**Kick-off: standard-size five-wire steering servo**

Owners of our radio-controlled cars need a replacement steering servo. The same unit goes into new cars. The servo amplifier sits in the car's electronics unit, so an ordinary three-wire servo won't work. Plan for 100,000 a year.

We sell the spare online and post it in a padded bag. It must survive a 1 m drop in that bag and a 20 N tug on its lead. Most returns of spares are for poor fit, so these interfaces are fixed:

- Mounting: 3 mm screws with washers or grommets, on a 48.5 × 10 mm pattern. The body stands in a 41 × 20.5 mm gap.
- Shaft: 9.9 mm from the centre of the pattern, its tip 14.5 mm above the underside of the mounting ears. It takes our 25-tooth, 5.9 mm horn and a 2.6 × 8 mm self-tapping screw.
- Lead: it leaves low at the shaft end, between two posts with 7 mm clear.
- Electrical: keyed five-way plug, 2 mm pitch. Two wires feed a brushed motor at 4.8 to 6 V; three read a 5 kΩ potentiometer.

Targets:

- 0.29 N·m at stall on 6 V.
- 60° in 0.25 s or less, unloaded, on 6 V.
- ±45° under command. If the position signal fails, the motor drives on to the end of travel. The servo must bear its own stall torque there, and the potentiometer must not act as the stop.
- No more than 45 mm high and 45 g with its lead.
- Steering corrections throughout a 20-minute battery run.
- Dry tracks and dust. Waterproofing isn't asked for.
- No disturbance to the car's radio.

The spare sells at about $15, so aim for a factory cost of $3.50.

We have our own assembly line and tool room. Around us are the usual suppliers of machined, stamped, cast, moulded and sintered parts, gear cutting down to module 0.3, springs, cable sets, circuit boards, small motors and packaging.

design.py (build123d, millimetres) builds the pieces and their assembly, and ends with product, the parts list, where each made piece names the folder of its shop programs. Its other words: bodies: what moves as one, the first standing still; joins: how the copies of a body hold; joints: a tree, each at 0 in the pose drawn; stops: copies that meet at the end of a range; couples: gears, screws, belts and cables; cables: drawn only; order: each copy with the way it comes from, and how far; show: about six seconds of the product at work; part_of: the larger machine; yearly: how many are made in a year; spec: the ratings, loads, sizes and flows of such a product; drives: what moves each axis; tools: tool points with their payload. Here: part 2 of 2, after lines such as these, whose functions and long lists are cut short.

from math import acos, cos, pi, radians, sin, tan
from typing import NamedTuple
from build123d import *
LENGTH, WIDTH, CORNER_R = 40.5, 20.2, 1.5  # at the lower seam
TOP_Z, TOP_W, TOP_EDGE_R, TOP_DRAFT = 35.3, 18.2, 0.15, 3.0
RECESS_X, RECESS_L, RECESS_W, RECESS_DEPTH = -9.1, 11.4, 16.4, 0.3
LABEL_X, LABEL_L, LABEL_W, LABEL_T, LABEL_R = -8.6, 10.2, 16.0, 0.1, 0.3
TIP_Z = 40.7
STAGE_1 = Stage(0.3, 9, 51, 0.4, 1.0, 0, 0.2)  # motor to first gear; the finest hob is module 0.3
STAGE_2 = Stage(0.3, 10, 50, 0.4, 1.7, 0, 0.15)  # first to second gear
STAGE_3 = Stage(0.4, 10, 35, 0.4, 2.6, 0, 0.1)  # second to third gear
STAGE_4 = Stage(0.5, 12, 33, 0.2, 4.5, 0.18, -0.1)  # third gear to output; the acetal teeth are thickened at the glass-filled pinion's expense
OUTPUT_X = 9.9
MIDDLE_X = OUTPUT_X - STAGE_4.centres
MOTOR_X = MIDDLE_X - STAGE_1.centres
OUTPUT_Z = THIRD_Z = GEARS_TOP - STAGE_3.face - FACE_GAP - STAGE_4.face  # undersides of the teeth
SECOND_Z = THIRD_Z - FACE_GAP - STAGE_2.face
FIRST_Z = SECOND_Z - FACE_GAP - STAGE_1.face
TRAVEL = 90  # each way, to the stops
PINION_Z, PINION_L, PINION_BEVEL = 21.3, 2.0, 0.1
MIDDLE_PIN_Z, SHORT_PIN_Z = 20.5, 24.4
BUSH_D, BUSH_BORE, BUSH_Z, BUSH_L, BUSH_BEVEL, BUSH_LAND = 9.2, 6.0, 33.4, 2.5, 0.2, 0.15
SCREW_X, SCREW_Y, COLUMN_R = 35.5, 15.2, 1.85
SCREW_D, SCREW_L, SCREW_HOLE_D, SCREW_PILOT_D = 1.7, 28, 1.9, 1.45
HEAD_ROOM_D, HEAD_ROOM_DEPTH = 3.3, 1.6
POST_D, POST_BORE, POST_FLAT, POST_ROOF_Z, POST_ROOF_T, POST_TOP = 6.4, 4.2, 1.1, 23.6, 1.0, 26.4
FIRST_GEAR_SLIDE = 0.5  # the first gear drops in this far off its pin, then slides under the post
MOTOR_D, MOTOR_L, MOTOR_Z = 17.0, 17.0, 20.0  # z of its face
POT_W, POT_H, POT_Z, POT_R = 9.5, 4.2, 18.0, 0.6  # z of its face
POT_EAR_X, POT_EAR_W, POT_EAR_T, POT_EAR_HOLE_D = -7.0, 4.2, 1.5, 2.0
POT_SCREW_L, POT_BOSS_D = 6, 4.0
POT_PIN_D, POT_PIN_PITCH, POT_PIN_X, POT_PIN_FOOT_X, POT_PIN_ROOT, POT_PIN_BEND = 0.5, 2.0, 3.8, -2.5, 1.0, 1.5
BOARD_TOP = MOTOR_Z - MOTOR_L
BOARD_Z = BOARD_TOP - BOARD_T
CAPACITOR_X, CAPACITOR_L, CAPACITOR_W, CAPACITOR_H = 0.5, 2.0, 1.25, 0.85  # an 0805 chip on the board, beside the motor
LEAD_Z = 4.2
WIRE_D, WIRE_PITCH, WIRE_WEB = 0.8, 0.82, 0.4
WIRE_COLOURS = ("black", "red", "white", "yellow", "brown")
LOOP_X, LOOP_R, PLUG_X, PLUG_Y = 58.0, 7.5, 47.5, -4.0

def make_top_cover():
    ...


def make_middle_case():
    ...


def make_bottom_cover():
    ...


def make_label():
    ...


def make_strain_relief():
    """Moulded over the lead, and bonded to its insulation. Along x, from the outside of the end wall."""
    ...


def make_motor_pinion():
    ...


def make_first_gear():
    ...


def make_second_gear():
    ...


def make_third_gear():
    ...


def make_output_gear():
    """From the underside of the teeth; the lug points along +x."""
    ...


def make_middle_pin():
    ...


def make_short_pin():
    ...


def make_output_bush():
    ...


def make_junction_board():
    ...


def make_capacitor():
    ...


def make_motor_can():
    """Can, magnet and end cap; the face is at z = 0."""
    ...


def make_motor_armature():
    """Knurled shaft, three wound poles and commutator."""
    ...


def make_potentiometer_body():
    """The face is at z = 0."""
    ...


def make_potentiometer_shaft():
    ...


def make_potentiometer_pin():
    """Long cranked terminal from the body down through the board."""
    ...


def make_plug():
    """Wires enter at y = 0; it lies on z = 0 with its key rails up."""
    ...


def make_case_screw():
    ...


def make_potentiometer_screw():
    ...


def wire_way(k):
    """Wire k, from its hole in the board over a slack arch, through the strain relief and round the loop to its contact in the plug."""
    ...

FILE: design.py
if __name__ == "__main__":
    case_screw, pot_pin = make_case_screw(), make_potentiometer_pin()
    assembly = Compound(children=[
        Location((0, 0, 0)) * make_middle_case(),  # Middle case-1
        Location((0, 0, 0)) * make_top_cover(),  # Top cover-1
        Location((0, 0, 0)) * make_bottom_cover(),  # Bottom cover-1
        Location((LABEL_X, 0, TOP_Z - RECESS_DEPTH)) * make_label(),  # Label-1
        Location((LENGTH / 2, 0, LEAD_Z)) * make_strain_relief(),  # Strain relief-1
        Location((OUTPUT_X, 0, OUTPUT_Z)) * make_output_gear(),  # Output gear-1
        Location((OUTPUT_X, 0, BUSH_Z)) * make_output_bush(),  # Output bush-1
        Location((MIDDLE_X, 0, THIRD_Z)) * make_third_gear(),  # Third gear-1
        Location((MOTOR_X, 0, SECOND_Z)) * make_second_gear(),  # Second gear-1
        Location((MIDDLE_X, 0, FIRST_Z)) * make_first_gear(),  # First gear-1
        Location((MIDDLE_X, 0, MIDDLE_PIN_Z)) * make_middle_pin(),  # Middle pin-1
        Location((MOTOR_X, 0, SHORT_PIN_Z)) * make_short_pin(),  # Short pin-1
        Location((MOTOR_X, 0, PINION_Z)) * make_motor_pinion(),  # Motor pinion-1
        Location((MOTOR_X, 0, MOTOR_Z)) * make_motor_can(),  # Motor can-1
        Location((MOTOR_X, 0, MOTOR_Z)) * make_motor_armature(),  # Motor armature-1
        Location((OUTPUT_X, 0, POT_Z)) * make_potentiometer_body(),  # Potentiometer body-1
        Location((OUTPUT_X, 0, POT_Z)) * make_potentiometer_shaft(),  # Potentiometer shaft-1
        *[Location((OUTPUT_X, k * POT_PIN_PITCH, POT_Z)) * pot_pin for k in (-1, 0, 1)],  # Potentiometer pin
        Location((OUTPUT_X + POT_EAR_X, 0, POT_Z - POT_H), (180, 0, 0)) * make_potentiometer_screw(),  # Potentiometer screw-1
        Location((0, 0, BOARD_Z)) * make_junction_board(),  # Junction board-1
        Location((CAPACITOR_X, 0, BOARD_TOP)) * make_capacitor(),  # Capacitor-1
        *[Location((p.position.X, p.position.Y, HEAD_ROOM_DEPTH), (180, 0, 0)) * case_screw for p in GridLocations(SCREW_X, SCREW_Y, 2, 2)],  # Case screw
        Location((PLUG_X, PLUG_Y, 0), (0, 0, 90)) * make_plug(),  # Plug-1
    ])

MOTOR = "brushed DC motor 17 x 18, 6 V 0.6 A stall, 13900 rpm, 1.8 mNm, knurled shaft"
POTENTIOMETER = "servo potentiometer 5 kOhm linear, 270 degrees, long pins"
CASE_MATERIAL, CASE_FINISH = "PA6-GF30", "#3a3a3c plastic"
UP, DOWN = [0, 0, 1], [0, 0, -1]
CASE_SCREWS = [f"Case screw-{k}" for k in (1, 2, 3, 4)]
POT_PINS = [f"Potentiometer pin-{k}" for k in (1, 2, 3)]

product = {
    "name": "Standard-size five-wire RC steering servo",
    "yearly": 100000,
    "part_of": "radio-controlled car",
    "pieces": {
        "Middle case": {"folder": "middle_case", "material": CASE_MATERIAL, "finish": CASE_FINISH},
        "Top cover": {"folder": "top_cover", "material": CASE_MATERIAL, "finish": CASE_FINISH},
        "Bottom cover": {"folder": "bottom_cover", "material": CASE_MATERIAL, "finish": CASE_FINISH},
        "Label": {"folder": "label", "material": "PET", "finish": "#c9c8c0 plastic"},
        "Strain relief": {"folder": "strain_relief", "material": "TPE", "finish": "black rubber"},
        "Output gear": {"folder": "output_gear", "material": "acetal (POM)", "finish": "white plastic"},
        "Output bush": {"folder": "output_bush", "material": "sintered bronze", "finish": "bronze"},
        "Third gear": {"folder": "third_gear", "material": "PA6-GF30", "finish": "black plastic"},
        "Second gear": {"folder": "second_gear", "material": "acetal (POM)", "finish": "white plastic"},
        "First gear": {"folder": "first_gear", "material": "PA6", "finish": "white plastic"},
        "Middle pin": {"folder": "middle_pin", "material": "stainless steel 420", "finish": "stainless steel"},
        "Short pin": {"folder": "short_pin", "material": "stainless steel 420", "finish": "stainless steel"},
        "Motor pinion": {"folder": "motor_pinion", "material": "brass C360", "finish": "brass"},
        "Junction board": {"folder": "junction_board", "material": "FR4", "finish": "green plastic"},
        "Motor can": {"bought": MOTOR, "finish": "zinc steel", "material": "steel", "grams": 11.5},
        "Motor armature": {"bought": MOTOR, "finish": "copper", "material": "steel", "grams": 5.5},
        "Potentiometer body": {"bought": POTENTIOMETER, "finish": "black plastic", "grams": 1.3},
        "Potentiometer shaft": {"bought": POTENTIOMETER, "finish": "black plastic", "grams": 0.3},
        "Potentiometer pin": {"bought": POTENTIOMETER, "finish": "tin", "material": "brass", "grams": 0.03},
        "Capacitor": {"bought": "ceramic chip capacitor 100 nF, 0805", "finish": "brown plastic", "grams": 0.01},
        "Potentiometer screw": {"bought": f"TAPPING {SCREW_D:g}x{POT_SCREW_L}"},
        "Case screw": {"bought": f"TAPPING {SCREW_D:g}x{SCREW_L}"},
        "Plug": {"bought": "plug JST PHR-5 with five crimp contacts, 2 A", "finish": "white plastic", "grams": 0.4},
    },
    "bodies": {
        "case": ["Middle case-1"],
        "output": ["Output gear-1", "Potentiometer shaft-1"],
        "third gear": ["Third gear-1"],
        "second gear": ["Second gear-1"],
        "first gear": ["First gear-1"],
        "rotor": ["Motor armature-1", "Motor pinion-1"],
    },
    "joins": [
        *[[pin, seat, "press"] for pin in ("Middle pin-1", "Short pin-1") for seat in ("Middle case-1", "Top cover-1")],
        ["Motor pinion-1", "Motor armature-1", "press"],
        ["Potentiometer shaft-1", "Output gear-1", "press"],
        ["Output bush-1", "Top cover-1", "press"],
        ["Motor can-1", "Middle case-1", "press"],
        ["Potentiometer body-1", "Middle case-1", "press"],
        ["Label-1", "Top cover-1", "glue"],
        ["Motor can-1", "Junction board-1", "solder"],
        ["Capacitor-1", "Junction board-1", "solder"],
        *[[pin, "Junction board-1", "solder"] for pin in POT_PINS],
    ],
    "joints": [
        {"name": "output", "type": "hinge", "on": "case", "moves": "output", "at": [OUTPUT_X, 0, BUSH_Z], "axis": UP, "range": [-TRAVEL, TRAVEL]},
        {"name": "third gear", "type": "hinge", "on": "case", "moves": "third gear", "at": [MIDDLE_X, 0, THIRD_Z], "axis": UP},
        {"name": "second gear", "type": "hinge", "on": "case", "moves": "second gear", "at": [MOTOR_X, 0, POST_TOP], "axis": UP},
        {"name": "first gear", "type": "hinge", "on": "case", "moves": "first gear", "at": [MIDDLE_X, 0, FIRST_Z], "axis": UP},
        {"name": "rotor", "type": "hinge", "on": "case", "moves": "rotor", "at": [MOTOR_X, 0, MOTOR_Z], "axis": UP},
    ],
    # The car commands 45 degrees each way; the stops keep the potentiometer off its own ends. Whether they bear the steady stall torque is still to be tested.
    # Still missing here are the second gear's clutch, against full-speed runs into a stop, and the motor's thermal cut-out; both hold up release.
    # Shocks in the steering go into the car's sprung horn.
    "stops": [{"joint": "output", "at": angle, "between": ["Output gear-1", "Top cover-1"]} for angle in (-TRAVEL, TRAVEL)],
    "couples": [
        {"follows": "third gear", "drive": "output", "ratio": -STAGE_4.ratio, "between": ["Third gear-1", "Output gear-1"]},
        {"follows": "second gear", "drive": "third gear", "ratio": -STAGE_3.ratio, "between": ["Second gear-1", "Third gear-1"]},
        {"follows": "first gear", "drive": "second gear", "ratio": -STAGE_2.ratio, "between": ["First gear-1", "Second gear-1"]},
        {"follows": "rotor", "drive": "first gear", "ratio": -STAGE_1.ratio, "between": ["Motor pinion-1", "First gear-1"]},
    ],
    # 273:1 at 60% efficiency: 1.8 mNm at stall gives 0.29 Nm, and 13900 rpm gives 305 degrees a second.
    # The motor bears about a third of its stall torque for good.
    "drives": [{"joint": "output", "by": ["Motor can-1", "Motor armature-1"], "rated": 0.1, "peak": 0.29, "speed": 300, "brake": False}],
    # The servo lifts nothing: its payload is a sideways push of 15 N on a 20 mm horn at stall
    "tools": [{"on": "Output gear-1", "at": [OUTPUT_X, 0, TIP_Z], "payload_kg": 1.5}],
    # Both rails come from the car's receiver and speed controller, through the five-way plug (2 A a contact):
    #   motor rail, 4.8 to 6 V, 0.15 A running, 0.6 A stalled, 1.2 A on reversal: its H-bridge -> black and red wires (28 AWG) -> board -> motor tags, 100 nF across them
    #   sensor rail, 5 V, 1 mA: white (reference) and brown (ground) wires -> board -> potentiometer ends; wiper -> yellow wire -> its position input
    # The servo has no brake, fan or stop button: the car's switch cuts both rails.
    "cables": [{"d": WIRE_D, "finish": f"{colour} plastic", "through": wire_way(k)} for k, colour in enumerate(WIRE_COLOURS)],
    "order": [
        {"put": ["Middle case-1"]},
        {"group": "motor", "steps": [
            {"put": ["Motor can-1", "Motor armature-1"]},
            {"put": ["Motor pinion-1"], "from": UP, "travel": 6},
        ]},
        {"put": ["@motor"], "from": DOWN, "travel": 30},
        {"put": ["Potentiometer body-1", "Potentiometer shaft-1", *POT_PINS], "from": DOWN, "travel": 35},
        {"put": ["Potentiometer screw-1"], "from": DOWN, "travel": 25},
        {"put": ["First gear-1"], "path": [[FIRST_GEAR_SLIDE, 0, 0], [0, 0, 15]]},
        {"put": ["Middle pin-1", "Short pin-1"], "from": UP, "travel": 15},
        {"put": ["Second gear-1"], "from": UP, "travel": 15},
        # The potentiometer is at its electrical centre, and an anvil backs it through the open case.
        {"put": ["Output gear-1"], "from": UP, "travel": 15},
        {"put": ["Third gear-1"], "from": UP, "travel": 18},
        {"group": "cover", "steps": [
            {"put": ["Top cover-1"]},
            {"put": ["Output bush-1"], "from": DOWN, "travel": 15},
        ]},
        {"put": ["@cover"], "from": UP, "travel": 22},
        # The board comes with the capacitor and the lead soldered in and the strain relief on it; it is soldered to the tags and pins where it lies.
        {"group": "board", "steps": [
            {"put": ["Junction board-1", "Strain relief-1"]},
            {"put": ["Capacitor-1"], "from": UP, "travel": 6},
        ]},
        {"put": ["@board"], "from": DOWN, "travel": 8},
        {"put": ["Bottom cover-1"], "from": DOWN, "travel": 10},
        {"put": CASE_SCREWS, "from": DOWN, "travel": 35},
        {"put": ["Label-1"], "from": UP, "travel": 10},
        {"put": ["Plug-1"], "from": UP, "travel": 10},  # the lead is bought with its plug crimped on
    ],
    "show": [
        {"move": {"output": 45}, "seconds": 0.8},
        {"move": {"output": -45}, "seconds": 1.0},
        {"move": {"output": TRAVEL}, "seconds": 1.4},
        {"move": {"output": -TRAVEL}, "seconds": 1.8},
        {"move": {"output": 0}, "seconds": 1.0},
    ],
    "spec": {
        "grams": 37,
        "size": [None, None, 41],
        "volts": 6,
        "loads": [{"joint": "output", "newton_metres": 0.29}],
    },
}
